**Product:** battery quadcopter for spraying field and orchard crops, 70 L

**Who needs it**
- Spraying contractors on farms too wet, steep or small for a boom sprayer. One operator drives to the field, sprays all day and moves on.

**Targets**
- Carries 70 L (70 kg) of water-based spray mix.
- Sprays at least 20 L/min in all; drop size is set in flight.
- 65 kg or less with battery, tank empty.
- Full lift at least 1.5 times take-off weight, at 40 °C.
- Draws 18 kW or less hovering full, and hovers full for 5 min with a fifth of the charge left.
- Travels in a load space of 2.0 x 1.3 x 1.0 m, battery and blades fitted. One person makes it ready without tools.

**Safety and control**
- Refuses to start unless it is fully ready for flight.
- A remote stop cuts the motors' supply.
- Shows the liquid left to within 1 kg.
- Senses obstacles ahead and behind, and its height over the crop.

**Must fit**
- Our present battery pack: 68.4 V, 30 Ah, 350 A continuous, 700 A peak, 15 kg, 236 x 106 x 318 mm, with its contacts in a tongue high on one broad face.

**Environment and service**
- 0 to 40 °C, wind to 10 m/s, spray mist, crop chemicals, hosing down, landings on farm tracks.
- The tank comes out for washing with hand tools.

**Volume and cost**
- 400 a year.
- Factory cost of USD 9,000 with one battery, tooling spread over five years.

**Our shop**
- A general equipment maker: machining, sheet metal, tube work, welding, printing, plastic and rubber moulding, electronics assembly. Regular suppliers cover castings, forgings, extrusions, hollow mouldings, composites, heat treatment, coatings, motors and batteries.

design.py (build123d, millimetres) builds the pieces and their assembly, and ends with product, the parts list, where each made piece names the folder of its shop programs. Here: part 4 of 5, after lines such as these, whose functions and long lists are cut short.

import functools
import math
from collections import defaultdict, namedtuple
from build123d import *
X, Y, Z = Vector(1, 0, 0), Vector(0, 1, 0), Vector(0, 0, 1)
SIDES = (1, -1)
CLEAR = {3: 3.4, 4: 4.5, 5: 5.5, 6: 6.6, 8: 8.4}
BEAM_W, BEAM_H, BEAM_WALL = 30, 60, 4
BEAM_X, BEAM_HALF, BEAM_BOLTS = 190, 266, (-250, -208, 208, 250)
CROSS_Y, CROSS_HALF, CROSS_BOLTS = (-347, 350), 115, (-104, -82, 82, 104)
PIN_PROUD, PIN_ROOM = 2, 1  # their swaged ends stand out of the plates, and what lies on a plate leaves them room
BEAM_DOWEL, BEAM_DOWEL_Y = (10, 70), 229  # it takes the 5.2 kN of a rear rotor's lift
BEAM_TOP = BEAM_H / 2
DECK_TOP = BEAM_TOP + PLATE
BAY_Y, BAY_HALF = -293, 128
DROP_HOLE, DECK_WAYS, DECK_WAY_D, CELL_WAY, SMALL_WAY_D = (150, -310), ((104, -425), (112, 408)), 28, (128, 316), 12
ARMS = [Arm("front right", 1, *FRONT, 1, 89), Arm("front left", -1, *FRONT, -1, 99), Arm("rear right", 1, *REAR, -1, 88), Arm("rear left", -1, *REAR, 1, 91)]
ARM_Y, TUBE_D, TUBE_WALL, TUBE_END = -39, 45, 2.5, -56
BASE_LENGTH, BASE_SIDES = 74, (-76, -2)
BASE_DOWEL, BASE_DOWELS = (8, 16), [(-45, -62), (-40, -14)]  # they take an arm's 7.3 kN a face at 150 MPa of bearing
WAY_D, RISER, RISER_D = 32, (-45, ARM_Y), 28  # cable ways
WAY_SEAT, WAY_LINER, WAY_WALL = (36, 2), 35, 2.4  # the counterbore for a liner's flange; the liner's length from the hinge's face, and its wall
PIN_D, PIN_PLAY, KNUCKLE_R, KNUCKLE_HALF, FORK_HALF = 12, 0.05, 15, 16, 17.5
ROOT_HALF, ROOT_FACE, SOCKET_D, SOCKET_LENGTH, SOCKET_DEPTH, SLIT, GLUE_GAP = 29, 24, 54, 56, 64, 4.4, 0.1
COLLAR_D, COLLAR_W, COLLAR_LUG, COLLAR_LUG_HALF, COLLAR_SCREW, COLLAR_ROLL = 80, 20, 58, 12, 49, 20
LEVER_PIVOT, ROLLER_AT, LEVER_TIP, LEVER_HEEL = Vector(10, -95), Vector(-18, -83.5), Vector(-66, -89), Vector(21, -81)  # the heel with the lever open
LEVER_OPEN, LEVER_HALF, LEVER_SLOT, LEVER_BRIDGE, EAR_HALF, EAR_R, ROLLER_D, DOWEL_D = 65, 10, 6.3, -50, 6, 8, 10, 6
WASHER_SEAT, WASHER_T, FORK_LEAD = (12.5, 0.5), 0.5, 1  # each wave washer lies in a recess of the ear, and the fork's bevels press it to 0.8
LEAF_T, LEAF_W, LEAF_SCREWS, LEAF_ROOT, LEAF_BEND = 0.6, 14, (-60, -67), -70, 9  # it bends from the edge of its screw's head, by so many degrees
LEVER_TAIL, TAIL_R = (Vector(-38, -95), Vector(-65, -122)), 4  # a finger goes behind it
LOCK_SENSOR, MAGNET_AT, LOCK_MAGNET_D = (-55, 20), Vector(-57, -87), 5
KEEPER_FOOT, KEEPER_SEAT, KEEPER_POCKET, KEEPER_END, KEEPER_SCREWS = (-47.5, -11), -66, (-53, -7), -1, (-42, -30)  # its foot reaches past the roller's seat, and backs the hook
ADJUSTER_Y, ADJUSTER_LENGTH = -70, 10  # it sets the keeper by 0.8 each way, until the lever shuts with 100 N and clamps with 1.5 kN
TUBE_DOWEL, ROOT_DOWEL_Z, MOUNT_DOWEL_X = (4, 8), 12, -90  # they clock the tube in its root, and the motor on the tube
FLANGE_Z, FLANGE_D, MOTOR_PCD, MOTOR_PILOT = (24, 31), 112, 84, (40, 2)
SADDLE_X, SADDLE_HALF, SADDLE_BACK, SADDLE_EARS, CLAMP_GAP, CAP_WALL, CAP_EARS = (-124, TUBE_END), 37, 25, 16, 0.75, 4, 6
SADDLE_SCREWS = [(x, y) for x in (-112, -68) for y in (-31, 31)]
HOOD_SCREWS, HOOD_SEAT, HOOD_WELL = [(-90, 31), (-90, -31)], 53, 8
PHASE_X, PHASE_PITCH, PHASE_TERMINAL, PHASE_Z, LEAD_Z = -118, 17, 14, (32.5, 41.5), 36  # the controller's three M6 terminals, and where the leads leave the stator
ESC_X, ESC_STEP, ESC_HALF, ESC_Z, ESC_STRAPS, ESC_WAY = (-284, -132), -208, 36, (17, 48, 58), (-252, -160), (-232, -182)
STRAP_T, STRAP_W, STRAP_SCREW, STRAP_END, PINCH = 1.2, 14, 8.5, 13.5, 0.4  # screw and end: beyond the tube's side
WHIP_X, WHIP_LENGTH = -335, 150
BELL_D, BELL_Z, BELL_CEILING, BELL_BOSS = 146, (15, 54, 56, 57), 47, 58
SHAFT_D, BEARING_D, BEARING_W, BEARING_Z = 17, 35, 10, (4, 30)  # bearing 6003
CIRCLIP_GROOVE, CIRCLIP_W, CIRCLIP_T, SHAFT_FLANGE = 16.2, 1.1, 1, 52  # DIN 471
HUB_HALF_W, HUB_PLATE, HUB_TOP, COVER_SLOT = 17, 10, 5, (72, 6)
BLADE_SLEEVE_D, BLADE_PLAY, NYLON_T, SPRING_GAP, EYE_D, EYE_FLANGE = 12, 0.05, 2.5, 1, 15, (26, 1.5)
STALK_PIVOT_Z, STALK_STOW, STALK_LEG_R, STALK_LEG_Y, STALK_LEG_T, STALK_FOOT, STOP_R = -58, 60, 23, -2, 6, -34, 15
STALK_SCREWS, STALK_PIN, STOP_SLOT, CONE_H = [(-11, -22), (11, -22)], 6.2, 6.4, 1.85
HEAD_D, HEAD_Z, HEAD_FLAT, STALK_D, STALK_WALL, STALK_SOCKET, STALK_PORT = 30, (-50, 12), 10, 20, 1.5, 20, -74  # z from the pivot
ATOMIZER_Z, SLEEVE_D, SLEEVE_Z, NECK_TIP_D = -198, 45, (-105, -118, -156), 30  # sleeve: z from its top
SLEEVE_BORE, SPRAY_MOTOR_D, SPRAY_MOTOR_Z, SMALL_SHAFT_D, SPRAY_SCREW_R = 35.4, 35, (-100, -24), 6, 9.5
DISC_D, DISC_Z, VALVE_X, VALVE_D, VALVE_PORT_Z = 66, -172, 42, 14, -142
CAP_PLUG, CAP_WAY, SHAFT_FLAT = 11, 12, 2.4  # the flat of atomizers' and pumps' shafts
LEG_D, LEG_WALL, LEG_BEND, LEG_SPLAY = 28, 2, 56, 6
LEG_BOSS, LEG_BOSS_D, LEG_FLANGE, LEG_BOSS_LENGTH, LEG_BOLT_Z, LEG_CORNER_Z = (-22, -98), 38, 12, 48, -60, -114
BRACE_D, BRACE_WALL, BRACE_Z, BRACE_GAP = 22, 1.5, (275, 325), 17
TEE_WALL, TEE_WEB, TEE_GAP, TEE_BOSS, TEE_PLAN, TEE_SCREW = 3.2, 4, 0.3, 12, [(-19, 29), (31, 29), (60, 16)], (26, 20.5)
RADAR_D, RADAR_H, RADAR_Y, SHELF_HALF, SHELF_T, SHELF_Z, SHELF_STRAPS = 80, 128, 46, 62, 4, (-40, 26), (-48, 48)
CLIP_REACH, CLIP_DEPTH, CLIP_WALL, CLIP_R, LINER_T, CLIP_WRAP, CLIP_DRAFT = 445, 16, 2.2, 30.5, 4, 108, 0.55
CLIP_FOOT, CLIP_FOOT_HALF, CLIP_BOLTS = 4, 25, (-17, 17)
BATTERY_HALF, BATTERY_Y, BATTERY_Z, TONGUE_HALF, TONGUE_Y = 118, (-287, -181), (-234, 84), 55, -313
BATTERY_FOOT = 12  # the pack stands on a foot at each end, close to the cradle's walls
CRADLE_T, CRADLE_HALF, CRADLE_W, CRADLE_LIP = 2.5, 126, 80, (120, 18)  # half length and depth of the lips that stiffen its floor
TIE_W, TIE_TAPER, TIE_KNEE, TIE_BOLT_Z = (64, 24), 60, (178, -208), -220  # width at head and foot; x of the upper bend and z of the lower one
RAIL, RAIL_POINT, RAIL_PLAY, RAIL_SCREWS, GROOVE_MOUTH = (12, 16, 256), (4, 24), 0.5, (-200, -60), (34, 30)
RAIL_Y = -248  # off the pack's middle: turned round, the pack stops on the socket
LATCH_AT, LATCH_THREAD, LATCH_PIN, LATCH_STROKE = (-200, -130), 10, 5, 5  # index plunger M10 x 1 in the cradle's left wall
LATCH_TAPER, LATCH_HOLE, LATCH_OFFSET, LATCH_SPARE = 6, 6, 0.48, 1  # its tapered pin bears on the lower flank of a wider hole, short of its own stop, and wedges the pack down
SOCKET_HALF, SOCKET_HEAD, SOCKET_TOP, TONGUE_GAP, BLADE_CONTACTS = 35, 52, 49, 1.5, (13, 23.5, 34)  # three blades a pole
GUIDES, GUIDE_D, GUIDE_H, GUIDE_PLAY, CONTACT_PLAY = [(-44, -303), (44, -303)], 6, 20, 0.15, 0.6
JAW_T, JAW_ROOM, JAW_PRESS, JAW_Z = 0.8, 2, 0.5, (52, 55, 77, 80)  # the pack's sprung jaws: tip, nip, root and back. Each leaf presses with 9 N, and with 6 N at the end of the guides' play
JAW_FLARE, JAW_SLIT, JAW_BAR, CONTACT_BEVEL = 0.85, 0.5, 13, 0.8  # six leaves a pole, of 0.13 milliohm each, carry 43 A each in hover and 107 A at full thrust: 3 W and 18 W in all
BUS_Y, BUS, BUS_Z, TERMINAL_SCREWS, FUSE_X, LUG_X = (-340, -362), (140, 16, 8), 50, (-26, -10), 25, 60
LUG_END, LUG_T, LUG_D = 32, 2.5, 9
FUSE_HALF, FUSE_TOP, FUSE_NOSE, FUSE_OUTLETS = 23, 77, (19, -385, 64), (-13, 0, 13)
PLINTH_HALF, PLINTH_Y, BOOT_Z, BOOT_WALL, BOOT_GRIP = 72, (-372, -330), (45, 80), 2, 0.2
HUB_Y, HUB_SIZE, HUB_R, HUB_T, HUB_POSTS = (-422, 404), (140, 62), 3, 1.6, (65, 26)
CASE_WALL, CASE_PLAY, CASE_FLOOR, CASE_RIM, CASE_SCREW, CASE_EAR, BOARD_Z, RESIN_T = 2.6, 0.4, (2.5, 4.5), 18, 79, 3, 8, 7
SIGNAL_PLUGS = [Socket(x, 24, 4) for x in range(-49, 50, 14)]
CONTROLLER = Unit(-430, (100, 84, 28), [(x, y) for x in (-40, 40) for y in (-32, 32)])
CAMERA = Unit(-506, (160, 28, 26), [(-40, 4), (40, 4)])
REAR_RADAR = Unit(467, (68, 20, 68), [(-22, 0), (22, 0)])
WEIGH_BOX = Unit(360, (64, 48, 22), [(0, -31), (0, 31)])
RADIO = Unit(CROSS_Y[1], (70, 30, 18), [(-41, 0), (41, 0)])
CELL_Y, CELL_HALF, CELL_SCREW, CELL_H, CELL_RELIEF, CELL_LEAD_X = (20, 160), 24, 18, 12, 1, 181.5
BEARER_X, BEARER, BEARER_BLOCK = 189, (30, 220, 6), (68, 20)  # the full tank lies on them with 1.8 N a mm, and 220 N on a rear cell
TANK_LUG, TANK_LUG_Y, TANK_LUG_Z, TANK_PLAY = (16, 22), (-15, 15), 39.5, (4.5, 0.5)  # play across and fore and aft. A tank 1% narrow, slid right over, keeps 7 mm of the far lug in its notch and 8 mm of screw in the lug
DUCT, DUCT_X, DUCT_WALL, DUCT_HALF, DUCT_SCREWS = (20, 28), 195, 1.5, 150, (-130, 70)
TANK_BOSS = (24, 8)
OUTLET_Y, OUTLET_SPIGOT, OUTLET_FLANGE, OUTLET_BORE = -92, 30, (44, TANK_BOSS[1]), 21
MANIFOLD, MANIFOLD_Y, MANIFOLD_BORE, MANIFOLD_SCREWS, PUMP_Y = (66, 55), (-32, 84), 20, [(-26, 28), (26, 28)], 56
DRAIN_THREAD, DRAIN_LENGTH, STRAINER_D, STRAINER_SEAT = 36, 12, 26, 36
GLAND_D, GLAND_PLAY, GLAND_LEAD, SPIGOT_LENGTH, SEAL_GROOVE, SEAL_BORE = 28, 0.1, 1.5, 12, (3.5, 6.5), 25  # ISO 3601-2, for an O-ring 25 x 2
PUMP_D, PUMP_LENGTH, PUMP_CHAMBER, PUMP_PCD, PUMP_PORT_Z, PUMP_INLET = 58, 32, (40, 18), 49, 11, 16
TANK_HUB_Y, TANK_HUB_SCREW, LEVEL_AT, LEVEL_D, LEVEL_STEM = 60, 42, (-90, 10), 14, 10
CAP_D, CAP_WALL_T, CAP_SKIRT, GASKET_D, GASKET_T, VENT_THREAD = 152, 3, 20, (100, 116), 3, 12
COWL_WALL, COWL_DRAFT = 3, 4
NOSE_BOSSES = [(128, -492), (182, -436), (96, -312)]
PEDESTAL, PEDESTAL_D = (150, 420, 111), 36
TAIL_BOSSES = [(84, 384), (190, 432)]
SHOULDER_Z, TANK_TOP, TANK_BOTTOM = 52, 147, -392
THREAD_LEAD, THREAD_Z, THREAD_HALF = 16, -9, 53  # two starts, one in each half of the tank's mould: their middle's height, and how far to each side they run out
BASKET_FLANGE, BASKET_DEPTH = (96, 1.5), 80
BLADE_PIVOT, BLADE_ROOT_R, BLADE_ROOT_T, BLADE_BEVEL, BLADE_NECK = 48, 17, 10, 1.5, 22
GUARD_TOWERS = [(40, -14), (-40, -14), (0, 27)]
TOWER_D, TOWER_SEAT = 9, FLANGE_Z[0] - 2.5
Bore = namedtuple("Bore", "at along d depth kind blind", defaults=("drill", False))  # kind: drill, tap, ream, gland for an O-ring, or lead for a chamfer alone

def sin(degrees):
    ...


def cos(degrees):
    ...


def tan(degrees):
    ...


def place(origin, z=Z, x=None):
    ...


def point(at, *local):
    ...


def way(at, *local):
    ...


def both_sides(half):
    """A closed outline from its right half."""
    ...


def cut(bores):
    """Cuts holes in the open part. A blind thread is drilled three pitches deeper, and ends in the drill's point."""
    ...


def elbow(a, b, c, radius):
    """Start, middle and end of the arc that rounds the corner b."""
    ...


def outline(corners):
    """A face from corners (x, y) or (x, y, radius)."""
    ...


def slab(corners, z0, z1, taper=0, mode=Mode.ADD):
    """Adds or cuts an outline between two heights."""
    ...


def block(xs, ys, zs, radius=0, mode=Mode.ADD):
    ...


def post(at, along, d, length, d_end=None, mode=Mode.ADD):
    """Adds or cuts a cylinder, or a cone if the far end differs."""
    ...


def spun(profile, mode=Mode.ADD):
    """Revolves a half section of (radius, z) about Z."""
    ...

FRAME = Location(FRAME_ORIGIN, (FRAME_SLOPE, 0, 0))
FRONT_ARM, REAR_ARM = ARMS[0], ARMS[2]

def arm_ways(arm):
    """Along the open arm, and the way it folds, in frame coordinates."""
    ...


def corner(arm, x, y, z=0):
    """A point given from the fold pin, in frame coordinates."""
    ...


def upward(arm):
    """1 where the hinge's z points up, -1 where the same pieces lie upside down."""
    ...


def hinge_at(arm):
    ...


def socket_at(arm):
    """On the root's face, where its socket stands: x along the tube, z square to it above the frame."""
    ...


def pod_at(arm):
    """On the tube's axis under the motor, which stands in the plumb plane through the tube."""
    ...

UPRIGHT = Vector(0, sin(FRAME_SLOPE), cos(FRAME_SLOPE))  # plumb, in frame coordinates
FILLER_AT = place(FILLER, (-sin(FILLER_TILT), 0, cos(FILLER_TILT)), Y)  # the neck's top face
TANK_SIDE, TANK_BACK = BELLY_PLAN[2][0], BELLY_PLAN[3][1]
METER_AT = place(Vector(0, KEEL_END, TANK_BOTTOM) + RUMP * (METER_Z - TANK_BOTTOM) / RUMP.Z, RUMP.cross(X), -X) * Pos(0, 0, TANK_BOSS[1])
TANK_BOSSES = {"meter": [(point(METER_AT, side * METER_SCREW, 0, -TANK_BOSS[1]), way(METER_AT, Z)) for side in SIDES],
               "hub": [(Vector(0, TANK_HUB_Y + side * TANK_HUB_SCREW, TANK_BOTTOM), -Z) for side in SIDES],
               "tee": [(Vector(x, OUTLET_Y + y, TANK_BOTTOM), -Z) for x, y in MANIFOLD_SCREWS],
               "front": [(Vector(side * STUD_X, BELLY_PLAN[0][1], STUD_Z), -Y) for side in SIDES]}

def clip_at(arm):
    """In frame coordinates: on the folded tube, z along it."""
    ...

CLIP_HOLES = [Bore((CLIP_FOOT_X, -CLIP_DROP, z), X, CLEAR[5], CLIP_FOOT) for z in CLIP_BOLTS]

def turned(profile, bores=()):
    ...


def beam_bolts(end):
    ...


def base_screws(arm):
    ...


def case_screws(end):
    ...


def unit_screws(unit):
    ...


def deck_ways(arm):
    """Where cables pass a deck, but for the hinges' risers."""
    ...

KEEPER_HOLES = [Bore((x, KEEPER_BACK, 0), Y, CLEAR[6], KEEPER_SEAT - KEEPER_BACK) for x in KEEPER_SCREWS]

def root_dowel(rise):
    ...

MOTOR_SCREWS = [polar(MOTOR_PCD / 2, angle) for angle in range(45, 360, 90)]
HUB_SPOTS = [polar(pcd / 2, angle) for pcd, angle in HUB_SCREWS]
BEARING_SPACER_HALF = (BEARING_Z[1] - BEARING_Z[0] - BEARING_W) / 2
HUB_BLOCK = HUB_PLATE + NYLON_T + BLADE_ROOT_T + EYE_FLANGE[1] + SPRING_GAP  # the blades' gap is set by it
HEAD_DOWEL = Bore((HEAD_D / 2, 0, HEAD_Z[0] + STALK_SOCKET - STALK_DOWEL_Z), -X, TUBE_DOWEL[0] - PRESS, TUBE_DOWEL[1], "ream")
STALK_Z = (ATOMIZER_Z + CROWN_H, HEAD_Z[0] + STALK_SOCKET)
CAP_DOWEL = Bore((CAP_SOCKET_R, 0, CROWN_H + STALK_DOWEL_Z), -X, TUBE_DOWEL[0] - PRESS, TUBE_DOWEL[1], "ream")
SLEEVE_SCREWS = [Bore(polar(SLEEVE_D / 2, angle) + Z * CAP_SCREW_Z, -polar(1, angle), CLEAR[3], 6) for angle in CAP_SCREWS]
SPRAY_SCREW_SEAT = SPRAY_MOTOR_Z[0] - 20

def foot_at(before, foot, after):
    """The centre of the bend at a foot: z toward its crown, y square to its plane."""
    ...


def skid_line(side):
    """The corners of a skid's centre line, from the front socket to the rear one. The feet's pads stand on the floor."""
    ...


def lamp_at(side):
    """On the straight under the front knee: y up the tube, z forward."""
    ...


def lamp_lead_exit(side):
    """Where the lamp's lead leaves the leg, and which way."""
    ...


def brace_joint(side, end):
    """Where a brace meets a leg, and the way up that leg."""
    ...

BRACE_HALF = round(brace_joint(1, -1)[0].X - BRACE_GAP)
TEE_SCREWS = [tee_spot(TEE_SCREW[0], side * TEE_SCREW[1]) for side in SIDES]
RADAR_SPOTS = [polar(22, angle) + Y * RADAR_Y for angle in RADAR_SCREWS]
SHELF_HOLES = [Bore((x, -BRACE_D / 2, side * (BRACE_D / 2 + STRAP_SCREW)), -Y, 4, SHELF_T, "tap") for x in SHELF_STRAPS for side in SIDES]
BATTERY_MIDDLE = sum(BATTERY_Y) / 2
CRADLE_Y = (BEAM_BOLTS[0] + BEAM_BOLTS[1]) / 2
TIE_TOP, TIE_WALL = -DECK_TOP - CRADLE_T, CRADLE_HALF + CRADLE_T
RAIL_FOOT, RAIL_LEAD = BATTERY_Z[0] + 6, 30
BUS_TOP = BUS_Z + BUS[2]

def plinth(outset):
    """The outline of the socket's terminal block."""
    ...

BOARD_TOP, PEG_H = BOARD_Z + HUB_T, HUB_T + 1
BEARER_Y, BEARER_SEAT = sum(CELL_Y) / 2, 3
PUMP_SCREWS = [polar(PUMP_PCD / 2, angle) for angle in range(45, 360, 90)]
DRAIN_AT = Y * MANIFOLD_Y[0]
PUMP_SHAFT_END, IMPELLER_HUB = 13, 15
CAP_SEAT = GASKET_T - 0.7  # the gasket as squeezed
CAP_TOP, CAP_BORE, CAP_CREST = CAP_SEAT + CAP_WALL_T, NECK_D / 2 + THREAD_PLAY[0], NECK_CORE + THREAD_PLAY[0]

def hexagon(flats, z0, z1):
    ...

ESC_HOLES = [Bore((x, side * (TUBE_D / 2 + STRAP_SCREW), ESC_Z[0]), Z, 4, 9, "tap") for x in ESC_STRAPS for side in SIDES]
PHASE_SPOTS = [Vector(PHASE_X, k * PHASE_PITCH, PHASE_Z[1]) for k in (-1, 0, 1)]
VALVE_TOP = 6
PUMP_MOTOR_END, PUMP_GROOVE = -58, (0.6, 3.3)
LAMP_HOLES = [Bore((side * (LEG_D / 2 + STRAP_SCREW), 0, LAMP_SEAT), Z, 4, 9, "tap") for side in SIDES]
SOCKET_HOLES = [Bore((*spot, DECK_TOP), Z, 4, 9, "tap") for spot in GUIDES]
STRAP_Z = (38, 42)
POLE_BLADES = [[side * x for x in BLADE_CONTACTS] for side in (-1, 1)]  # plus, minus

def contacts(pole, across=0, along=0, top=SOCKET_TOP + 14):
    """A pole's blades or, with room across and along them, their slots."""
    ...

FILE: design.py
def data_pins(across=0, along=0, top=SOCKET_TOP + 10):
    return Solid.make_box(13 + 2 * along, 8 + 2 * across, top - SOCKET_TOP, Plane((-6.5 - along, TONGUE_Y + 6 - across, SOCKET_TOP)))


def terminal_holes(pole):
    return [Bore((x, BUS_Y[pole], BUS_Z), -Z, 6, 11, "tap") for x in TERMINAL_SCREWS]


@functools.cache
def make_contact(pole):
    """One pole of the socket: three bevelled blades, and the strap that leads from them to a tapped terminal, which stands 1 mm proud of the plastic."""
    blades, y = POLE_BLADES[pole], BUS_Y[pole]
    xs, across, terminal = (min(blades[:2]) - 2, max(blades[:2]) + 2), (y - BUS[1] / 2, y + BUS[1] / 2), (TERMINAL_SCREWS[0] - 8, TERMINAL_SCREWS[1] + 8)
    with BuildPart() as part:
        add(contacts(pole))
        chamfer(part.edges().filter_by(Axis.Y).group_by(Axis.Z)[-1], CONTACT_BEVEL)
        block((min(blades) - 2, max(blades) + 2), (TONGUE_Y + 4, TONGUE_Y + 17), (STRAP_Z[0], SOCKET_TOP))
        block(xs, (y, TONGUE_Y + 4), STRAP_Z)
        block((terminal[0], xs[1]), across, STRAP_Z)
        block(terminal, across, (STRAP_Z[0], BUS_Z))
        cut(terminal_holes(pole))
    return part.part


DATA_OUTLET = Vector(0, PLINTH_Y[0] - 8, 44)


@functools.cache
def make_data_contact():
    """The socket's six signal pins, CAN, enable and presence, and their lead to a header at its front."""
    low = DECK_TOP + 1
    with BuildPart() as part:
        add(data_pins())
        block((-6.5, 6.5), (TONGUE_Y + 6, TONGUE_Y + 14), (low, SOCKET_TOP))
        block((-3, 3), (DATA_OUTLET.Y, TONGUE_Y + 6), (low, low + 2))
        block((-5, 5), (DATA_OUTLET.Y - 5, DATA_OUTLET.Y + 5), (low, DATA_OUTLET.Z), 1)
    return part.part


@functools.cache
def make_battery_socket():
    """It lies in the cowl's notch, with two pointed pins that centre the pack before any contact meets, and runs on as a terminal block with a wall between the poles."""
    head, ledge, wall = [(SOCKET_HEAD, BAY_Y, 2), (SOCKET_HEAD, TONGUE_Y - 1, 2), (SOCKET_HALF, TONGUE_Y - 1)], PLINTH_Y[1] + BOOT_WALL + 0.5, sum(BUS_Y) / 2
    with BuildPart() as part:
        slab(both_sides([*head, (SOCKET_HALF, ledge)]), DECK_TOP, SOCKET_TOP)
        slab(plinth(ledge - PLINTH_Y[1]), DECK_TOP, BOOT_Z[0])
        slab(plinth(0), BOOT_Z[0], SOCKET_TOP)
        block((-BUS[0] / 2, BUS[0] / 2), (wall - 2, wall + 2), (SOCKET_TOP, BUS_TOP + 11))
        for spot in GUIDES:
            post((*spot, SOCKET_TOP), Z, GUIDE_D, GUIDE_H - 4)
            post((*spot, SOCKET_TOP + GUIDE_H - 4), Z, GUIDE_D, 4, 2)
        add([make_contact(0), make_contact(1), make_data_contact()], mode=Mode.SUBTRACT)
        cut(SOCKET_HOLES + terminal_holes(0) + terminal_holes(1))
    return part.part


@functools.cache
def make_cable_lug():
    with BuildPart() as part:
        block((-8, 11), (-7, 7), (0, LUG_T), 2)
        block((9, 12), (-LUG_D / 2, LUG_D / 2), (0, LUG_T))
        post((11, 0, LUG_D / 2), X, LUG_D, LUG_END - 11)
        cut([Bore((0, 0, 0), Z, CLEAR[6], LUG_T)])
    return part.part


FUSE_SOCKETS = [Vector(FUSE_X + x, FUSE_NOSE[1] + 5, FUSE_NOSE[2] - 6) for x in FUSE_OUTLETS]


@functools.cache
def make_fuse_block():
    """A copper foot on each bar, and a nose with three keyed outlets."""
    (half, front, top), wall, ys = FUSE_NOSE, sum(BUS_Y) / 2, (PLINTH_Y[0] + 1.5, PLINTH_Y[1] - 1.5)
    with BuildPart() as part:
        block((FUSE_X - FUSE_HALF, FUSE_X + FUSE_HALF), ys, (BUS_TOP, FUSE_TOP), 2)
        block((FUSE_X - half, FUSE_X + half), (front, ys[0]), (SOCKET_TOP + 0.2, top))
        block((FUSE_X - FUSE_HALF, FUSE_X + FUSE_HALF), (wall - 2.2, wall + 2.2), (BUS_TOP, BUS_TOP + 11.5), mode=Mode.SUBTRACT)
        for at in FUSE_SOCKETS:
            slab([(at.X + x, at.Y + y) for x, y in ((-4, -3.5), (4, -3.5), (4, 3.5), (-2, 3.5), (-4, 1.5))], at.Z, top, mode=Mode.SUBTRACT)
        cut([Bore((FUSE_X, y, FUSE_TOP), -Z, d, FUSE_TOP - floor) for y in BUS_Y for d, floor in ((CLEAR[6], BUS_TOP), (15, BUS_TOP + 2 * LUG_T))])
    return part.part


LATCH_NOSE, LATCH_HEAD = -9, 12


@functools.cache
def make_latch_body():
    """Origin on the face that seats on the wall."""
    r = LATCH_PIN / 2 + 0.05
    with BuildPart() as part:
        post(Z * LATCH_NOSE, Z, LATCH_THREAD, LATCH_HEAD - LATCH_NOSE)
        hexagon(13, 0, 5)
        spun([(0, LATCH_NOSE), (r, LATCH_NOSE), (r, -LATCH_SPARE), (r + 1, -LATCH_SPARE), (r + 1, LATCH_STROKE + 2), (r, LATCH_STROKE + 2), (r, LATCH_HEAD), (0, LATCH_HEAD)], Mode.SUBTRACT)
    return part.part


@functools.cache
def make_latch_pin():
    """Pulled and given a quarter turn, its knob stays out while the battery is changed."""
    r, tip, knob = LATCH_PIN / 2, LATCH_NOSE - LATCH_STROKE, LATCH_HEAD + LATCH_SPARE + 0.2
    return turned([(0, tip), (r - LATCH_STROKE * tan(LATCH_TAPER), tip), (r, LATCH_NOSE), (r, 0), (r + 1, 0), (r + 1, 2), (r, 2), (r, knob), (7, knob), (7, knob + 8), (10.5, knob + 11), (10.5, knob + 16, 3), (0, knob + 16)])


JAW_SEATS = [("Battery jaw", pole, place((blades[1] + side * 1.5, TONGUE_Y + 10.5, 0), Z, X * side)) for pole, blades in zip(("Plus", "Minus"), POLE_BLADES) for side in SIDES]
JAW_SEATS += [("Signal jaw", "Data", place((0, TONGUE_Y + 10, 0), Z, Y))]


def contact_leaf():
    """A silvered leaf of hard chromium copper, slit into three fingers with flared tips; its root is moulded into the pack. Origin on the blade's face."""
    (tip, nip, root, back), stem = JAW_Z, JAW_ROOM - JAW_T
    inner = [(stem, back), (stem, root), (-JAW_PRESS, nip), (JAW_FLARE - JAW_PRESS, tip)]
    with BuildPart() as part:
        extrude(Plane.XZ * outline([*inner, *((x + JAW_T, z) for x, z in inner[::-1])]), 6.5, both=True)
        with GridLocations(0, (13 + JAW_SLIT) / 3, 1, 2):
            Box(4 * JAW_ROOM, JAW_SLIT, 2 * (root - 2), mode=Mode.SUBTRACT)
    return part.part


@functools.cache
def make_battery_jaw():
    """A leaf for each blade of a pole, on a bar that is brazed to the pack's terminal. A second such comb, turned round, faces it."""
    xs, stem = [x - BLADE_CONTACTS[1] for x in BLADE_CONTACTS], JAW_ROOM - JAW_T
    with BuildPart() as part:
        block((xs[0] + stem, xs[-1] + JAW_ROOM), (8, 8 + JAW_T), (JAW_Z[3] - JAW_BAR, JAW_Z[3]))
        for x in xs:
            block((x + stem, x + JAW_ROOM), (6.5, 8), JAW_Z[2:])
            add(Pos(x, 0, 0) * contact_leaf())
    return part.part


@functools.cache
def make_signal_jaw():
    with BuildPart() as part:
        block((-4 - JAW_ROOM, 4 + JAW_ROOM), (-6.5, 6.5), (JAW_Z[3] - JAW_T, JAW_Z[3]))
        with PolarLocations(4, 2):
            add(contact_leaf())
    return part.part


@functools.cache
def make_battery():
    """A pack with a handle across its sunken top, a tongue with its contacts and gauge, a flared groove down each side, and a hole for the latch."""
    (front, back), (low, top), half = BATTERY_Y, BATTERY_Z, BATTERY_HALF
    groove = outline(both_sides([(GROOVE_MOUTH[0] / 2, low), (RAIL[1] / 2 + RAIL_PLAY, low + GROOVE_MOUTH[1]), (RAIL[1] / 2 + RAIL_PLAY, DECK_TOP + 2)]))
    with BuildPart() as part:
        block((-half, half), BATTERY_Y, BATTERY_Z, 10)
        chamfer(part.faces().sort_by(Axis.Z)[0].edges(), 4)
        block((BATTERY_FOOT - half, half - BATTERY_FOOT), BATTERY_Y, (low, low + 1), mode=Mode.SUBTRACT)
        slab(both_sides([(TONGUE_HALF, TONGUE_Y, 5), (TONGUE_HALF + 2, front + 1)]), SOCKET_TOP + TONGUE_GAP, top)
        room = JAW_ROOM, CONTACT_PLAY, JAW_Z[2]
        add([*contacts(0, *room), *contacts(1, *room), data_pins(*room)], mode=Mode.SUBTRACT)
        add([seat * (make_signal_jaw() if pole == "Data" else make_battery_jaw()) for _, pole, seat in JAW_SEATS], mode=Mode.SUBTRACT)
        cut([Bore((*spot, SOCKET_TOP + TONGUE_GAP), Z, GUIDE_D + 2 * GUIDE_PLAY, GUIDE_H, "ream") for spot in GUIDES])
        for side in SIDES:
            extrude(Plane((side * (CRADLE_HALF - RAIL[0] - RAIL_PLAY), RAIL_Y, 0), x_dir=Y, z_dir=X) * groove, RAIL[0], dir=X * side, mode=Mode.SUBTRACT)
            block(sorted((side * 96, side * 110)), (front + 34, back - 14), (top - 3, top), 3, mode=Mode.SUBTRACT)
        deep = LATCH_STROKE + LATCH_SPARE + 1
        post(Vector(-TIE_WALL - LATCH_NOSE, *LATCH_AT) + Z * LATCH_OFFSET, X, LATCH_HOLE, deep, LATCH_HOLE - 2 * deep * tan(LATCH_TAPER), mode=Mode.SUBTRACT)
        block((-88, 88), (front + 26, back - 10), (top - 26, top), 10, mode=Mode.SUBTRACT)
        block((-90, 90), (BATTERY_MIDDLE - 4, BATTERY_MIDDLE + 20), (top - 8, top + 2), 4)
        for x in (-27, -9, 9, 27):
            block((x - 6, x + 6), (front - 4, front + 4), (top - 1, top), 2, mode=Mode.SUBTRACT)
    return part.part


# ---------------------------------------------------------------- assembly: each copy with its place, its body and its step

PLACES, BODIES = defaultdict(list), defaultdict(list, frame=[])
JOINS, JOINTS, STOPS, DRIVES, LIMBS = [], [], [], [], []
HERE = Location()


class Bench:
    """Lists the steps that build one group. Places and directions are given in its own coordinates."""

    def __init__(self, at, body, steps=None):
        self.at, self.body, self.steps = at, body, [] if steps is None else steps

    def to(self, at=HERE, body=None):
        """The same group, seen from another place or going on with another body."""
        return Bench(self.at * at, body or self.body, self.steps)

    def aside(self, at=HERE, body=None):
        return Bench(self.at * at, body or self.body)

    def copy(self, name, at=HERE):
        PLACES[name].append(self.at * at)
        BODIES[self.body].append(f"{name}-{len(PLACES[name])}")
        return BODIES[self.body][-1]

    def step(self, copies, come, travel):
        """come is a direction, or a list of moves from the place outward."""
        if not self.steps:
            self.steps.append({"put": copies})
        elif isinstance(come, list):
            self.steps.append({"put": copies, "path": [tuple(way(self.at, move)) for move in come]})
        else:
            self.steps.append({"put": copies, "from": tuple(way(self.at, come)), "travel": travel})

    def put(self, name, at=HERE, come=Z, travel=70, **joins):
        copy = self.copy(name, at)
        self.step([copy], come, travel)
        JOINS.extend([copy, other, kind] for kind, other in joins.items())
        return copy

    def pour(self, name, at, *wetted):
        """Resin, which sets where it lies."""
        copy = self.copy(name, at)
        self.steps.append({"put": [copy], "in_place": "poured"})
        JOINS.extend([copy, other, "glue"] for other in wetted)

    def each(self, name, spots, out, travel=14, **joins):
        """Screws, nuts or washers side by side, their z along out."""
        copies = [self.copy(name, place(spot, out)) for spot in spots]
        self.step(copies, out, travel)
        JOINS.extend([copy, other, kind] for copy in copies for kind, other in joins.items())
        return copies

    def screws(self, kind, d, length, spots, out, grip=None, travel=None):
        """With a grip, each takes a lock nut that far under its head."""
        self.each(f"{kind} screw M{d}x{length}", spots, out, travel or length + 2)
        if grip:
            self.each(f"Lock nut M{d}", [Vector(spot) - out * grip for spot in spots], -out, math.ceil(length - grip) + 2)

    def take(self, group, name, come, travel=None):
        self.steps.append({"group": name, "steps": group.steps})
        self.step([f"@{name}"], come, travel)

    def joint(self, name, moves, at=(0, 0, 0), axis=Z, kind="hinge", **words):
        JOINTS.append({"name": name, "type": kind, "on": self.body, "moves": moves, "at": tuple(point(self.at, at)), "axis": tuple(way(self.at, axis)), **words})


def level(spots, z):
    return [Vector(*tuple(spot)[:2], z) for spot in spots]


def stop(joint, at, *between):
    STOPS.append({"joint": joint, "at": at, "between": between})


LATCH_SEAT = place((-CRADLE_HALF - CRADLE_T, *LATCH_AT), -X, Y)


def build_frame(frame):
    """Beams and hinge bases between two gussets and two decks. Gives each arm's base."""
    nose = frame.put("Nose gusset")
    beams = [frame.put(name, Pos(side * BEAM_X, 0, 0)) for side, name in zip(SIDES, ("Right beam", "Left beam"))]
    tail = frame.put("Tail gusset", come=-Z)
    for y in CROSS_Y:
        frame.put("Crossbeam", place((0, y, 0), Z, Y))
    frame.each("Beam spacer", level(beam_bolts(-1) + beam_bolts(1), 0), Z, BEAM_H + 2)
    bases = {}
    for arm in ARMS:
        bench = Bench(hinge_at(arm), "frame")
        bases[arm] = bench.put("Hinge base")
        bench.each("Way liner", [(-WAY_SEAT[1], ARM_Y, 0)], X, WAY_LINER + 2, glue=bases[arm])
        frame.take(bench, f"{arm.name} base", Z, 70)
    for arm, name in ((FRONT_ARM, "Nose deck"), (REAR_ARM, "Tail deck")):
        bench = frame.aside()
        deck = bench.put(name)
        bench.each("Deck grommet", level(deck_ways(arm), DECK_TOP), Z, press=deck)
        frame.take(bench, name.lower(), Z, 40)
    for side, beam in zip(SIDES, beams):
        frame.each("Spring pin 10x70", [(side * BEAM_X, end * BEAM_DOWEL_Y, -DECK_TOP - PIN_PROUD) for end in SIDES], Z, BEAM_DOWEL[1], press=beam)
    for arm in ARMS:
        for face in SIDES:
            frame.each("Spring pin 8x16", [corner(arm, *spot, face * (DECK_TOP + PIN_PROUD - BASE_DOWEL[1])) for spot in BASE_DOWELS], Z * face, BASE_DOWEL[1] + 2, press=bases[arm])
        frame.each("Riser grommet", [corner(arm, *RISER, DECK_TOP)], Z, BEAM_TOP, press=bases[arm])
    frame.screws("Button", 6, 16, level([spot for arm in ARMS for spot in base_screws(arm)], DECK_TOP), Z)
    frame.each("Deck grommet", level(both_sides([DROP_HOLE]), -DECK_TOP), -Z, press=nose)
    frame.each("Cap grommet", level(both_sides([CELL_WAY]), -DECK_TOP), -Z, press=tail)
    seat = frame.aside()
    cradle = seat.put("Battery cradle")
    for side in SIDES:
        seat.put("Battery rail", place((side * CRADLE_HALF, RAIL_Y, RAIL_FOOT), Z, X * side), -X * side, 20)
        seat.each("Tapping screw 4.2x13", [(side * (CRADLE_HALF + CRADLE_T), RAIL_Y, z) for z in RAIL_SCREWS], X * side)
    latch = seat.to(LATCH_SEAT)
    plunger = [latch.copy("Latch body"), latch.to(body="battery latch").copy("Latch pin")]
    latch.step(plunger, Z, 16)
    latch.each("Latch nut", [-Z * CRADLE_T], -Z)
    latch.joint("battery latch", "battery latch", kind="slide", range=[0, LATCH_STROKE], holds_by=plunger)
    stop("battery latch", 0, plunger[1], "Battery-1")
    stop("battery latch", LATCH_STROKE, *plunger)
    for side in SIDES:
        seat.put("Cradle tie", place(Y * CRADLE_Y, Z, X * side), X * side, 20)
        seat.screws("Button", 6, 14, [(side * CRADLE_HALF, CRADLE_Y, TIE_BOLT_Z)], -X * side, 2 * CRADLE_T)
    frame.take(seat, "battery seat", -Z, 80)
    frame.screws("Cap", 6, 80, level(beam_bolts(-1)[:4], DECK_TOP), Z, 2 * (DECK_TOP + CRADLE_T))
    frame.screws("Cap", 6, 75, level(beam_bolts(-1)[4:] + beam_bolts(1), DECK_TOP), Z, 2 * DECK_TOP)
    return bases, cradle


def shelf_at(end):
    return Pos(0, *tuple(brace_joint(1, end)[0])[1:])


def build_radar(ground, name, end, brace):
    bench = ground.aside(shelf_at(end))
    bench.put("Radar shelf")
    bench.put(name, Pos(0, RADAR_Y, SHELF_Z[0] - SHELF_T), -Z, 20)
    bench.screws("Button", 4, 10, level(RADAR_SPOTS, SHELF_Z[0]), Z)
    ground.take(bench, name.lower(), -Y, 120)
    shelf = ground.to(shelf_at(end))
    shelf.each("Tapping screw 4.2x13", [-Y * (BRACE_D / 2 + SHELF_T)], -Y)
    for x in SHELF_STRAPS:
        shelf.put("Brace strap", place((x, 0, 0), X, Z), Y, 110, clamp=brace)
    shelf.screws("Button", 4, 6, [Vector(hole.at) + Y * (PINCH + STRAP_T) for hole in SHELF_HOLES], Y, travel=100)


def build_landing_gear(frame, ground):
    for arm in ARMS:
        bracket = frame.put("Leg bracket A" if upward(arm) > 0 else "Leg bracket B", place(corner(arm, 0, 0, -DECK_TOP), Z, arm_ways(arm)[0]), -Z, 20)
        frame.screws("Cap", 6, 25, level(base_screws(arm), -DECK_TOP - LEG_FLANGE), -Z)
        if arm.end > 0:
            frame.each("Bracket grommet", [corner(arm, *RISER, -DECK_TOP - LEG_FLANGE)], -Z, DECK_TOP, press=bracket)
    skids = {}
    for side, name in zip(SIDES, ("Right skid", "Left skid")):
        line, bench = skid_line(side), ground.aside()
        skids[side] = bench.put(name)
        for k in (3, 6):
            at = foot_at(*line[k - 1:k + 2])
            bench.put("Foot pad", at, way(at, Z), 30, glue=skids[side])
        at, out = lamp_lead_exit(side)
        bench.each("Leg grommet", [at + out * LEG_D / 2], out, press=skids[side])
        lamp = bench.to(lamp_at(side))
        lamp.step([lamp.copy("Lamp"), lamp.copy("Lamp lens")], Z, 30)
        lamp.put("Lamp strap", place((0, 0, 0), -Y, X), -Z, 30, clamp=skids[side])
        for hole in LAMP_HOLES:
            lamp.screws("Button", 4, 10, [Vector(hole.at) - Z * (PINCH + STRAP_T)], -Z, travel=30)
        frame.take(bench, name.lower(), -Z, 50)
    for arm in ARMS:
        along = arm_ways(arm)[0]
        frame.screws("Button", 6, 50, [corner(arm, *LEG_BOSS, LEG_BOLT_Z) + along * LEG_BOSS_D / 2], along, LEG_BOSS_D)
    braces = {}
    for end in (-1, 1):
        tees = {side: ground.to(place(brace_joint(side, end)[0], (-X * side).cross(brace_joint(side, end)[1]), -X * side)) for side in SIDES}

        def half(name, side):
            return tees[side].to(Rot(180 * (name == "B"), 0, 0)).put(f"Tee clamp {name}", travel=20, clamp=skids[side])

        halves = [half("B", 1), half("A", -1)]
        braces[end] = ground.put("Brace", place((-end * BRACE_HALF, *tuple(tees[1].at.position)[1:]), X * end, -Y), way(tees[1].at, Z), 30)
        halves += [half("A", 1), half("B", -1)]
        JOINS.extend([copy, braces[end], "clamp"] for copy in halves)
        for tee in tees.values():
            tee.each("Tapping screw 4.2x16", level(TEE_SCREWS, TEE_GAP + TEE_WEB), Z, 18)
    for end, name in ((-1, "Front radar"), (1, "Terrain radar")):
        build_radar(ground, name, end, braces[end])


def build_power(frame):
    """Every joint of the flight current is metal on metal, under a conical washer."""
    def bolt(spots, z, length):
        frame.each("Conical washer", level(spots, z), Z, 30)
        frame.screws("Button", 6, length, level(spots, z + CONE_H), Z, travel=30)

    socket = [frame.copy(name) for name in ("Battery socket", "Plus contact", "Minus contact", "Data contact")]
    frame.step(socket, Z, 20)
    frame.screws("Button", 4, 10, level(GUIDES, BEAM_TOP), -Z)
    for y in BUS_Y:
        frame.put("Bus bar", Pos(0, y, BUS_Z), travel=22)
        bolt([(x, y) for x in TERMINAL_SCREWS], BUS_TOP, 20)
        for side in SIDES:
            for back in (-Z, Z):
                frame.put("Cable lug", place((side * LUG_X, y, BUS_TOP + LUG_T), back, X * side), travel=20)
    frame.put("Fuse block", travel=22)
    bolt([(x, y) for x in (-LUG_X, FUSE_X, LUG_X) for y in BUS_Y], BUS_TOP + 2 * LUG_T, 14)
    frame.put("Bus boot", travel=40, press=socket[0])


def build_hub(frame, end):
    hub = frame.aside(Pos(0, HUB_Y[end > 0], DECK_TOP))
    case = hub.put("Hub case")
    board = hub.put("Hub board", Pos(0, 0, BOARD_Z), travel=20)
    hub.pour("Hub potting", HERE, case, board)
    frame.take(hub, "rear hub" if end > 0 else "front hub", Z, 20)
    frame.screws("Button", 4, 6, level(case_screws(end), DECK_TOP + CASE_EAR), Z, travel=26)

def build_electrics(frame):
    for name, unit in (("Flight controller", CONTROLLER), ("Camera", CAMERA)):
        frame.put(name, place((0, unit.y, BEAM_TOP), -Z, -X), -Z, 20)
        frame.screws("Button", 4, 10, level(unit_screws(unit), DECK_TOP), Z)
    frame.put("Radio", place((0, RADIO.y, DECK_TOP), Z, Y), travel=20)
    frame.screws("Button", 4, 10, level(unit_screws(RADIO), DECK_TOP + 3), Z, travel=20)
    frame.put("Rear radar", Pos(0, REAR_RADAR.y, DECK_TOP), travel=20)
    frame.screws("Button", 4, 10, level(unit_screws(REAR_RADAR), BEAM_TOP), -Z)
    frame.put("Weighing box", place((0, WEIGH_BOX.y, -DECK_TOP), -Z, -X), -Z, 20)
    frame.screws("Button", 3, 6, level(unit_screws(WEIGH_BOX), -DECK_TOP - 3), -Z)
    build_power(frame)
    for end in (-1, 1):
        build_hub(frame, end)
    for side in SIDES:
        frame.put("Cable duct", Pos(side * DUCT_X, 0, -BEAM_TOP - DUCT[1] / 2), -Z, 20)
        frame.screws("Button", 4, 6, [(side * DUCT_X, y, -BEAM_TOP - DUCT_WALL) for y in DUCT_SCREWS], -Z, travel=DUCT[1] + 6)


def build_scale(frame, side):
    """Two load cells on a beam, and the bearer that they carry."""
    for y in CELL_Y:
        frame.put("Load cell", place((side * BEAM_X, y, BEAM_TOP), Z, X * side), travel=20)
        frame.screws("Button", 4, 16, [(side * BEAM_X, y + row * CELL_SCREW, BEAM_TOP + CELL_H) for row in SIDES], Z)
    bearer = frame.put("Tank bearer", place((side * BEARER_X, BEARER_Y, SHOULDER_Z), Z, X * side), travel=22)
    frame.screws("Button", 5, 10, [(side * BEARER_X, y, SHOULDER_Z - BEARER_SEAT) for y in CELL_Y], Z, travel=16)
    return bearer


def build_clip(frame, arm):
    bench = frame.aside(clip_at(arm))
    liner = bench.put("Clip liner", travel=CLIP_DEPTH + 2, glue=bench.put("Arm clip"))
    frame.take(bench, f"{arm.name} clip", X * arm.side, 20)
    clip = frame.to(clip_at(arm))
    clip.screws("Button", 5, 18, [Vector(hole.at) - X * BEAM_WALL for hole in CLIP_HOLES], -X, BEAM_WALL + CLIP_FOOT, BEAM_W + 20)
    return liner


def build_motor(pod, arm):
    """Stator on its base, shaft in two bearings, bell on the shaft, and the blades' clamp on the bell."""
    rotor, hand = f"{arm.name} rotor", "CCW" if arm.spin > 0 else "CW"
    fixed = pod.aside(Pos(0, 0, FLANGE_Z[1]))
    turning = fixed.to(Rot(0, 0, arm.rotor_angle), rotor)
    base = fixed.put("Motor base")
    inner = []
    for z, come in zip(BEARING_Z, (-Z, Z)):
        if inner:
            turning.put("Bearing spacer", Pos(0, 0, z - BEARING_SPACER_HALF), travel=30)
        rings = [fixed.copy("Bearing outer ring", Pos(0, 0, z)), turning.copy("Bearing inner ring", Pos(0, 0, z))]
        fixed.step(rings, come, 16)
        JOINS.append([rings[0], base, "press"])
        inner.append(rings[1])
    stator = fixed.put("Stator", travel=40, glue=base)
    shaft = turning.put("Motor shaft", travel=45)
    JOINS.extend([ring, shaft, kind] for ring, kind in zip(inner, ("glue", "press")))
    turning.put("Circlip", Pos(0, 0, BEARING_Z[0] - CIRCLIP_T), -Z, 6)
    bell = turning.aside()
    magnets = bell.put("Magnet ring", come=-Z, travel=30, glue=bell.put("Motor bell"))
    turning.take(bell, f"{arm.name} bell", Z, 50)
    clamp = turning.to(Pos(0, 0, BELL_Z[3]))
    block, pivots = clamp.put("Blade clamp", travel=10), [X * side * BLADE_PIVOT for side in SIDES]
    clamp.each("Blade sleeve", level(pivots, (HUB_PLATE + HUB_BLOCK) / 2), Z, 24)
    washers = clamp.each("Friction washer", level(pivots, HUB_PLATE), Z, 24)
    for k, (pivot, washer) in enumerate(zip(pivots, washers), 1):
        name = f"{arm.name} blade {k}"
        bench = clamp.aside(place(pivot + Z * (HUB_PLATE + NYLON_T + BLADE_ROOT_T / 2), Z, pivot), name)
        blade_copy = bench.put(f"Blade {hand}")
        bench.put("Blade bush", Pos(0, 0, BLADE_ROOT_T / 2), travel=BLADE_ROOT_T + 2, press=blade_copy)
        clamp.take(bench, name, Z, 24)
        clamp.joint(name, name, pivot, range=[-90, 90], holds_by=[washer, blade_copy])
        for at in (-90, 90):
            stop(name, at, blade_copy, block)
    clamp.each("Disc spring", level(pivots, HUB_BLOCK - SPRING_GAP), Z)
    clamp.put("Clamp cover", Pos(0, 0, HUB_BLOCK), travel=10)
    clamp.screws("Cap", 5, 45, level(HUB_SPOTS, HUB_BLOCK + HUB_TOP), Z)
    clamp.screws("Button", 8, 30, level(pivots, HUB_BLOCK + HUB_TOP), Z)
    pod.take(fixed, f"{arm.name} motor", Z, 20)
    pod.screws("Cap", 6, 14, level(MOTOR_SCREWS, FLANGE_Z[0]), -Z)
    fixed.joint(rotor, rotor)
    DRIVES.append({"joint": rotor, "by": [stator, magnets], "rated": 22, "peak": 40, "speed": 2300 * 6, "brake": False})


def build_stalk(pod, arm, bracket):
    name, disc = f"{arm.name} stalk", f"{arm.name} disc"
    stalk = pod.aside(Pos(0, 0, STALK_PIVOT_Z), name)
    head = stalk.put("Stalk head")
    dowel = stalk.put("Dowel 6x20", place((0, HEAD_FLAT, -STOP_R), -Y), Y, 22, press=head)
    pipe = stalk.put("Stalk", Pos(0, 0, STALK_Z[0]), -Z, 24, glue=head)
    stalk.each("Leg grommet", [(STALK_D / 2, 0, STALK_PORT)], X, press=pipe)
    cap = stalk.put("Atomizer cap", Pos(0, 0, ATOMIZER_Z), -Z, 24, glue=pipe)
    for seat, z, socket in ((HEAD_DOWEL, 0, head), (CAP_DOWEL, ATOMIZER_Z, cap)):
        stalk.each("Dowel 4x8", [Vector(seat.at) + Z * z - X * TUBE_DOWEL[1]], X, press=socket)
    stalk.each("Cap grommet", [(0, 0, ATOMIZER_Z - CAP_PLUG)], -Z, press=cap)
    atomizer = stalk.aside(Pos(0, 0, ATOMIZER_Z))
    turning = atomizer.to(body=disc)
    atomizer.put("Atomizer sleeve")
    motor = [atomizer.copy("Atomizer motor"), turning.copy("Atomizer rotor")]
    atomizer.step(motor, Z, 175)
    atomizer.screws("Cap", 3, 25, [(0, side * SPRAY_SCREW_R, SPRAY_SCREW_SEAT) for side in SIDES], -Z, travel=65)
    turning.put("Spray disc", Pos(0, 0, DISC_Z), -Z, 16)
    turning.screws("Button", 3, 10, [(0, 0, DISC_Z)], -Z)
    atomizer.put("Spray valve", come=X, travel=10)
    atomizer.put("Valve stay", travel=VALVE_TOP + 2)
    stalk.take(atomizer, f"{arm.name} atomizer", -Z, 18)
    for hole in SLEEVE_SCREWS:
        stalk.screws("Button", 3, 10, [hole.at + Z * ATOMIZER_Z], -hole.along)
    pod.take(stalk, name, Y, 12)
    pivot, back = pod.to(Pos(0, 0, STALK_PIVOT_Z), name), STALK_LEG_Y - STALK_LEG_T
    pivot.each("Conical washer", [(0, back, 0)], -Y)
    pivot.screws("Cap", 6, 30, [(0, back - CONE_H, 0)], -Y, HEAD_FLAT - back + CONE_H)  # set to 2 kN: 5 N m of friction, against 1.6 N m of weight
    pod.joint(name, name, (0, 0, STALK_PIVOT_Z), Y, range=[0, STALK_STOW], holds_by=[head, bracket])
    for at in (0, STALK_STOW):
        stop(name, at, dowel, bracket)
    atomizer.joint(disc, disc)
    DRIVES.append({"joint": disc, "by": motor, "rated": 0.27, "peak": 0.5, "speed": 14000 * 6, "brake": False})  # 12 L/min up to 11,000 rpm, 10 L/min at 14,000


def stowed(arm):
    """Ready to fold: lever open, stalk up, blades together; the front ones lie back beside the tank, the rear ones point on."""
    heading, swing = (180 + 20 * arm.side, 90) if arm.end < 0 else (0, -90)
    pose = {"lever": LEVER_OPEN, "rotor": heading - swing - arm.rotor_angle, "blade 1": swing, "blade 2": -swing, **({"stalk": STALK_STOW} if arm.end > 0 else {})}
    return {f"{arm.name} {joint}": value for joint, value in pose.items()}


def build_arm(frame, arm, base, liner):
    name, up = f"{arm.name} arm", Z * upward(arm)
    hinge = Bench(hinge_at(arm), name)
    socket, pod = Bench(socket_at(arm), name, hinge.steps), Bench(pod_at(arm), name, hinge.steps)
    root = hinge.put("Arm root A" if arm.rise * upward(arm) > 0 else "Arm root B")
    for side in SIDES:
        hinge.each("Fold bush", [Z * side * KNUCKLE_HALF], Z * side, press=root)
    hinge.each("Way liner", [(WAY_SEAT[1], ARM_Y, 0)], -X, WAY_LINER + 2, glue=root)
    lug = Y * arm.side * cos(COLLAR_ROLL) + Z * sin(COLLAR_ROLL)
    collar = socket.to(place(X * (SOCKET_LENGTH - COLLAR_W / 2), X * arm.side, lug))
    collar.put("Collar", come=Z * arm.side, travel=COLLAR_W + 2, clamp=root)
    tube_copy = pod.put("Front arm tube" if arm.end < 0 else "Rear arm tube", come=X, glue=root)
    hinge.each("Dowel 4x8", [root_dowel(arm.rise * upward(arm)).at + Y * TUBE_DOWEL[1]], -Y, press=root)
    collar.screws("Cap", 6, 25, [(COLLAR_SCREW, COLLAR_LUG_HALF, 0)], Y)
    mount = pod.put("Motor mount", travel=30, clamp=tube_copy)
    pod.each("Dowel 4x8", [(MOUNT_DOWEL_X, 0, TUBE_D / 2 - TUBE_WALL)], Z, press=mount)
    pod.put("Tube cap", come=-Z, travel=30, clamp=tube_copy)
    pod.screws("Cap", 5, 20, level(SADDLE_SCREWS, -CLAMP_GAP - CAP_EARS), -Z)
    controller = pod.aside()
    case = [controller.copy("Speed controller"), controller.copy("Terminal block"), *(controller.copy("Phase terminal", Pos(spot)) for spot in PHASE_SPOTS)]
    controller.step(case, Z, 0)
    controller.put("Controller plug", come=-Z, travel=20, press=case[0])
    pod.take(controller, f"{arm.name} controller", Z, 20)
    for x in ESC_STRAPS:
        pod.put("ESC strap", place((x, 0, 0), X, Y), -Z, 45, clamp=tube_copy)
    pod.screws("Button", 4, 10, level([hole.at for hole in ESC_HOLES], ESC_Z[0] - PINCH - STRAP_T), -Z)
    build_motor(pod, arm)
    pod.step([pod.copy("Cable lug", place(spot + Z * LUG_T, -Z, X)) for spot in PHASE_SPOTS], Z, 20)
    pod.each("Conical washer", level(PHASE_SPOTS, PHASE_Z[1] + LUG_T), Z)
    pod.screws("Button", 6, 12, level(PHASE_SPOTS, PHASE_Z[1] + LUG_T + CONE_H), Z)
    pod.put("Wire guard", travel=40)
    pod.screws("Cap", 4, 45, level(HOOD_SCREWS, HOOD_SEAT), Z)
    if arm.end > 0:
        pod.put("Whip antenna", Pos(WHIP_X, 0, 0), -Z, 10, glue=tube_copy)
        bracket = pod.put("Stalk bracket", come=-Z, travel=10)
        pod.screws("Cap", 5, 12, level(STALK_SCREWS, FLANGE_Z[0] - STALK_LEG_T), -Z)
    pod.put("Motor guard", come=-Z, travel=125)
    pod.screws("Cap", 4, 8, level(GUARD_TOWERS, TOWER_SEAT), -Z, travel=70)
    if arm.end > 0:
        build_stalk(pod, arm, bracket)
    fixed = Bench(hinge_at(arm), "frame", frame.steps)
    sensor = Vector(LOCK_SENSOR[0], BASE_SIDES[0]) + up * LOCK_SENSOR[1]
    fixed.put("Lock sensor", place(sensor, -Y, X), [-Y * 50, -up * 90])
    fixed.screws("Button", 3, 12, [sensor - Y * 6], -Y)
    keeper = fixed.put("Lock keeper", come=-Y, travel=14)
    fixed.screws("Button", 5, 20, [hole.at for hole in KEEPER_HOLES], -Y)
    fixed.screws("Set", 6, ADJUSTER_LENGTH, [(KEEPER_FOOT[1] + ADJUSTER_LENGTH, ADJUSTER_Y, 0)], X, travel=22)
    fixed.take(hinge, name, X, 40)
    fixed.each("Fold pin", [up * BEAM_TOP], up, 70)
    fixed.put("E-clip", place(-up * (BEAM_TOP + 0.2), -up, -X), X, 20)
    lock = fixed.aside(body=f"{arm.name} lever")
    lever = lock.put("Lock lever")
    lock.put("Lock magnet", Pos(MAGNET_AT - Z * LEVER_HALF), up, 22, glue=lever)
    roller = lock.put("Lock roller", Pos(ROLLER_AT), Y, 14)
    lock.put("Dowel 6x20", Pos(ROLLER_AT - Z * LEVER_HALF), up, 22, press=lever)
    pivot = fixed.to(Pos(LEVER_PIVOT), lock.body)
    washers = [pivot.put("Wave washer", place(Z * side * (EAR_HALF - WASHER_SEAT[1]), Z * side), [Z * side * 2, -Y * 22, X * 200]) for side in SIDES]  # stuck in with grease; they keep the lever open while the arm folds
    fixed.take(lock, lock.body, [(LEVER_PIVOT - ROLLER_AT).normalized().cross(Z) * 8, -Y * 22, X * 200])
    pivot.put("Dowel 6x20", Pos(0, 0, -LEVER_HALF), -up, 60, press=lever)
    catch = fixed.put("Lever catch", come=-X, travel=10)
    for y in LEAF_SCREWS:
        fixed.put("Button screw M3x8", place((-BASE_LENGTH - LEAF_T, y, 0), -X), [-X * 70, -up * 80])
    fold = f"{arm.name} fold"
    fixed.joint(fold, name, range=[0, arm.fold], after=stowed(arm), holds_by=[roller, keeper])  # folded, the clip holds it instead
    stop(fold, 0, root, base)
    stop(fold, arm.fold, tube_copy, liner)
    leaf, heel = f"{arm.name} catch", Vector(-BASE_LENGTH - LEAF_T / 2, LEAF_ROOT)
    free = [[heel.X - LEAF_W, LEVER_TAIL[1].Y, -LEAF_W], [LEVER_TIP.X, heel.Y, LEAF_W]]
    LIMBS.append({"name": leaf, "of": catch, "box": free, "at": tuple(point(fixed.at, heel)), "axis": tuple(way(fixed.at, -Z)), "range": [0, LEAF_BEND]})
    hinge.joint(lock.body, lock.body, LEVER_PIVOT, range=[0, LEVER_OPEN], after={leaf: LEAF_BEND}, holds_by=[washers[0], root])
    stop(lock.body, 0, roller, keeper)
    stop(lock.body, LEVER_OPEN, lever, root)


TEE_AT = Vector(0, OUTLET_Y, TANK_BOTTOM - OUTLET_FLANGE[1] - MANIFOLD[1] / 2)


def pump_at(side):
    """In frame coordinates: z toward the tee, x along the outlet."""
    return place(TEE_AT + Y * PUMP_Y + X * side * (MANIFOLD[0] / 2 + PUMP_LENGTH), -X * side, Y)


def build_pump(tank, side):
    """The housing plugs into the tee; four screws through motor and housing hold both, and set the outlet aft."""
    name = "right pump" if side > 0 else "left pump"
    pump = tank.to(pump_at(side))
    shell, drive = pump.aside(), pump.aside()
    housing = shell.put("Pump housing")
    shell.put("O-ring 25x2", Pos(0, 0, PUMP_LENGTH + sum(SEAL_GROOVE) / 2), travel=SPIGOT_LENGTH, press=housing)
    shell.each("Hose fitting", [(PUMP_D / 2, 0, PUMP_PORT_Z)], X)
    pump.take(shell, f"{name} housing", -Z, SPIGOT_LENGTH + 2)
    turning = drive.to(body=name)
    motor = [drive.copy("Pump motor"), turning.copy("Pump rotor")]
    drive.step(motor, Z, 0)
    drive.put("O-ring 37x2", Pos(0, 0, sum(PUMP_GROOVE) / 2), travel=16, press=motor[0])
    turning.put("Impeller", travel=12)
    turning.screws("Button", 3, 8, [Z * IMPELLER_HUB], Z)
    pump.take(drive, f"{name} motor", -Z, 20)
    pump.screws("Cap", 4, 45, level(PUMP_SCREWS, -4), -Z)
    pump.joint(name, name)
    DRIVES.append({"joint": name, "by": motor, "rated": 0.14, "peak": 0.35, "speed": 13000 * 6, "brake": False})  # 12 L/min against 2.4 bar takes 0.13 N m


def build_tank(frame):
    """Everything is fixed to bosses welded on the unbroken wall. With four screws out and its leads and hoses off, the tank lifts out whole."""
    def fasten(bosses, kind, length, thick):
        for at, out in TANK_BOSSES[bosses]:
            bench.screws(kind, 5, length, [at + out * (TANK_BOSS[1] + thick)], out)

    bearers, bench = [build_scale(frame, side) for side in SIDES], frame.aside()
    tank = bench.put("Tank")
    for bosses in TANK_BOSSES.values():
        bench.each("Tank boss", [at for at, _ in bosses], bosses[0][1], weld=tank)
    for side in SIDES:
        bench.put("Tank lug", place((side * TANK_SIDE, BEARER_Y, TANK_LUG_Z), X * side, Z), X * side, 50, weld=tank)
    outlet = bench.to(Pos(0, OUTLET_Y, TANK_BOTTOM))
    stub = outlet.put("Tank outlet", come=-Z, travel=8, weld=tank)
    outlet.put("O-ring 25x2", Pos(0, 0, -OUTLET_FLANGE[1] - sum(SEAL_GROOVE) / 2), -Z, SPIGOT_LENGTH, press=stub)
    bench.to(FILLER_AT).put("Filler basket", travel=BASKET_DEPTH + 2, rests=tank)
    bench.put("Outlet tee", Pos(TEE_AT), -Z, 20)
    fasten("tee", "Cap", 60, MANIFOLD[1])
    bench.each("Strainer", [TEE_AT + Y * STRAINER_SEAT], -Y, 80)
    bench.each("Drain plug", [TEE_AT + DRAIN_AT], -Y)
    for side in SIDES:
        build_pump(bench, side)
    seal, = bench.each("Level seal", [(*LEVEL_AT, TANK_BOTTOM)], -Z, press=tank)
    bench.each("Level switch", [(*LEVEL_AT, TANK_BOTTOM)], -Z, 50, press=seal)
    bench.put("Tank hub", place((0, TANK_HUB_Y, TANK_BOTTOM - TANK_BOSS[1]), -Z, X), -Z, 10)
    fasten("hub", "Button", 10, 3)
    bench.put("Flow meter", METER_AT, way(METER_AT, Z), 10)
    fasten("meter", "Button", 10, 3)
    frame.take(bench, "tank", Z, 600)
    JOINS.extend([tank, bearer, "rests"] for bearer in bearers)
    for side in SIDES:
        frame.screws("Cap", 6, 30, [(side * (BEARER_X + BEARER[0] / 2), BEARER_Y + y, TANK_LUG_Z) for y in TANK_LUG_Y], X * side)
    lid = frame.aside(FILLER_AT, "filler cap")
    cap = lid.put("Filler cap")
    gasket = lid.put("Cap gasket", Pos(0, 0, CAP_SEAT - GASKET_T), -Z, CAP_SKIRT + 4, press=cap)
    lid.each("Vent", [(0, 0, CAP_TOP + 4)], Z)
    frame.take(lid, "filler cap", way(FILLER_AT, Z), CAP_SKIRT + 4)
    frame.steps[-1] |= {"lead": THREAD_LEAD, "at": tuple(lid.at.position)}
    frame.to(FILLER_AT).joint("filler cap", "filler cap", kind="screw", pitch=THREAD_LEAD, range=[0, 360], comes_out=True, holds_by=[gasket, tank])


def build_cowls(frame):
    for name, bosses in (("Nose cowl", NOSE_BOSSES), ("Tail cowl", TAIL_BOSSES)):
        bench = frame.aside()
        bench.each("Insert", level(both_sides(bosses), DECK_TOP), -Z, press=bench.put(name))  # set in hot
        for side in SIDES if bosses is TAIL_BOSSES else ():
            seat = Vector(side * PEDESTAL[0], *PEDESTAL[1:])
            bench.each("Satellite antenna", [seat], UPRIGHT, 16)
            bench.each("Antenna nut", [seat - UPRIGHT * COWL_WALL], -UPRIGHT)
        frame.take(bench, name.lower(), Z, 120)
        for spot in level(both_sides(bosses), BEAM_TOP):
            frame.screws("Button", 5, 10, [spot], -Z, travel=90)


def build():
    """Every screw without a lock nut goes in with thread locker, which the joins leave out"""
    frame = Bench(FRAME, "frame")
    bases, cradle = build_frame(frame)
    build_electrics(frame)
    liners = {arm: build_clip(frame, arm) for arm in ARMS}
    build_landing_gear(frame, Bench(HERE, "frame", frame.steps))
    for arm in ARMS:
        build_arm(frame, arm, bases[arm], liners[arm])
    build_tank(frame)
    build_cowls(frame)
    lift = BATTERY_Z[1] - BATTERY_Z[0] + 40
    pack = frame.to(body="battery")
    battery = pack.copy("Battery")
    pack.step([battery, *(pack.copy(name, seat) for name, _, seat in JAW_SEATS)], Z, lift)
    frame.steps[-1]["aside"] = {"Latch pin-1": tuple(way(FRAME * LATCH_SEAT, Z * LATCH_STROKE))}
    frame.joint("battery", "battery", (0, BATTERY_MIDDLE, 0), kind="slide", range=[0, lift], comes_out=True, after={"battery latch": LATCH_STROKE}, holds_by=["Latch pin-1", battery])
    stop("battery", 0, battery, cradle)
    return frame.steps



CABLES = []
POWER_D, PHASE_D, LINK_D, FEED_D, SIGNAL_D, THIN_D = 7, 6.5, 6, 5, 4, 3
COIL_R, COIL_PITCH, COIL_RAMP = 14, 110, 130
DUCT_LANES, DUCT_TURN = (-44, -52), (-199, -165)  # z of power and of signal leads; y between which they swing out behind the cradle's tie
BLACK_LEAD, RED_LEAD, HOSE = "black rubber", "red rubber", "white rubber"


def via(*spots, at=FRAME, body="frame"):
    return [(body, point(at, spot)) for spot in spots]


def coiled(arm, start, end, phase):
    """Inside an arm the leads lie in a loose twist, which pays out 85 mm. Folding takes 70, and stowing the stalk 37 of the hose, whose bow under the hinge gives 35 more."""
    pod = pod_at(arm)
    a, b = (point(pod.inverse(), spot) for spot in (start, end))
    first, last = a.X + 15, (WHIP_X if arm.end > 0 else ESC_WAY[0]) - 15

    def spot(x):
        lane, share = a + (b - a) * (x - a.X) / (b.X - a.X), (1 - cos(180 * min(x - first, last - x, COIL_RAMP) / COIL_RAMP)) / 2
        turn = phase + 360 * (x - first) / COIL_PITCH
        return point(pod, lane + (Vector(x, COIL_R * cos(turn), COIL_R * sin(turn)) - lane) * share)

    count = round(8 * (last - first) / COIL_PITCH)
    xs = [first + (last - first) * k / count for k in range(count + 1)]
    return [(f"{arm.name} arm", spot(x), (spot(x + 0.1) - spot(x - 0.1)).normalized()) for x in xs]


def cable(d, route, finish=BLACK_LEAD, coil=None):
    """Straight from corner to corner, each bend a little over three diameters. coil: an arm, and where the lead lies in its twist."""
    spots = [spot for _, spot in route]
    ways = [(b - a).normalized() for a, b in zip(spots, spots[1:])]
    through = [(*route[0], ways[0])]
    for k, (body, spot) in enumerate(route[1:-1], 1):
        if ways[k - 1].get_angle(ways[k]) < 3:
            through.append((body, spot, ways[k]))
        else:
            start, _, end = elbow(*spots[k - 1:k + 2], 3.15 * d)
            through += [(body, start, ways[k - 1]), (body, end, ways[k])]
        if coil and body != "frame" and route[k - 1][0] == "frame":
            through += coiled(coil[0], spot, spots[k + 1], coil[1])
    through.append((*route[-1], ways[-1]))
    CABLES.append({"d": d, "finish": finish, "through": [[body, tuple(spot), tuple(along)] for body, spot, along in through]})


def plug(end, socket, z):
    """Up out of a socket of the front or rear hub."""
    return via(*((socket.x, HUB_Y[end > 0] + socket.y, height) for height in (DECK_TOP + BOARD_TOP, z)))


def signal_plug(end, side, k, z=68):
    """The accessories' sockets of one side, counted from the board's edge."""
    return plug(end, SIGNAL_PLUGS[::-side][k], z)


def fuse_plug(k, z=76):
    return via(FUSE_SOCKETS[k], (*tuple(FUSE_SOCKETS[k])[:2], z))
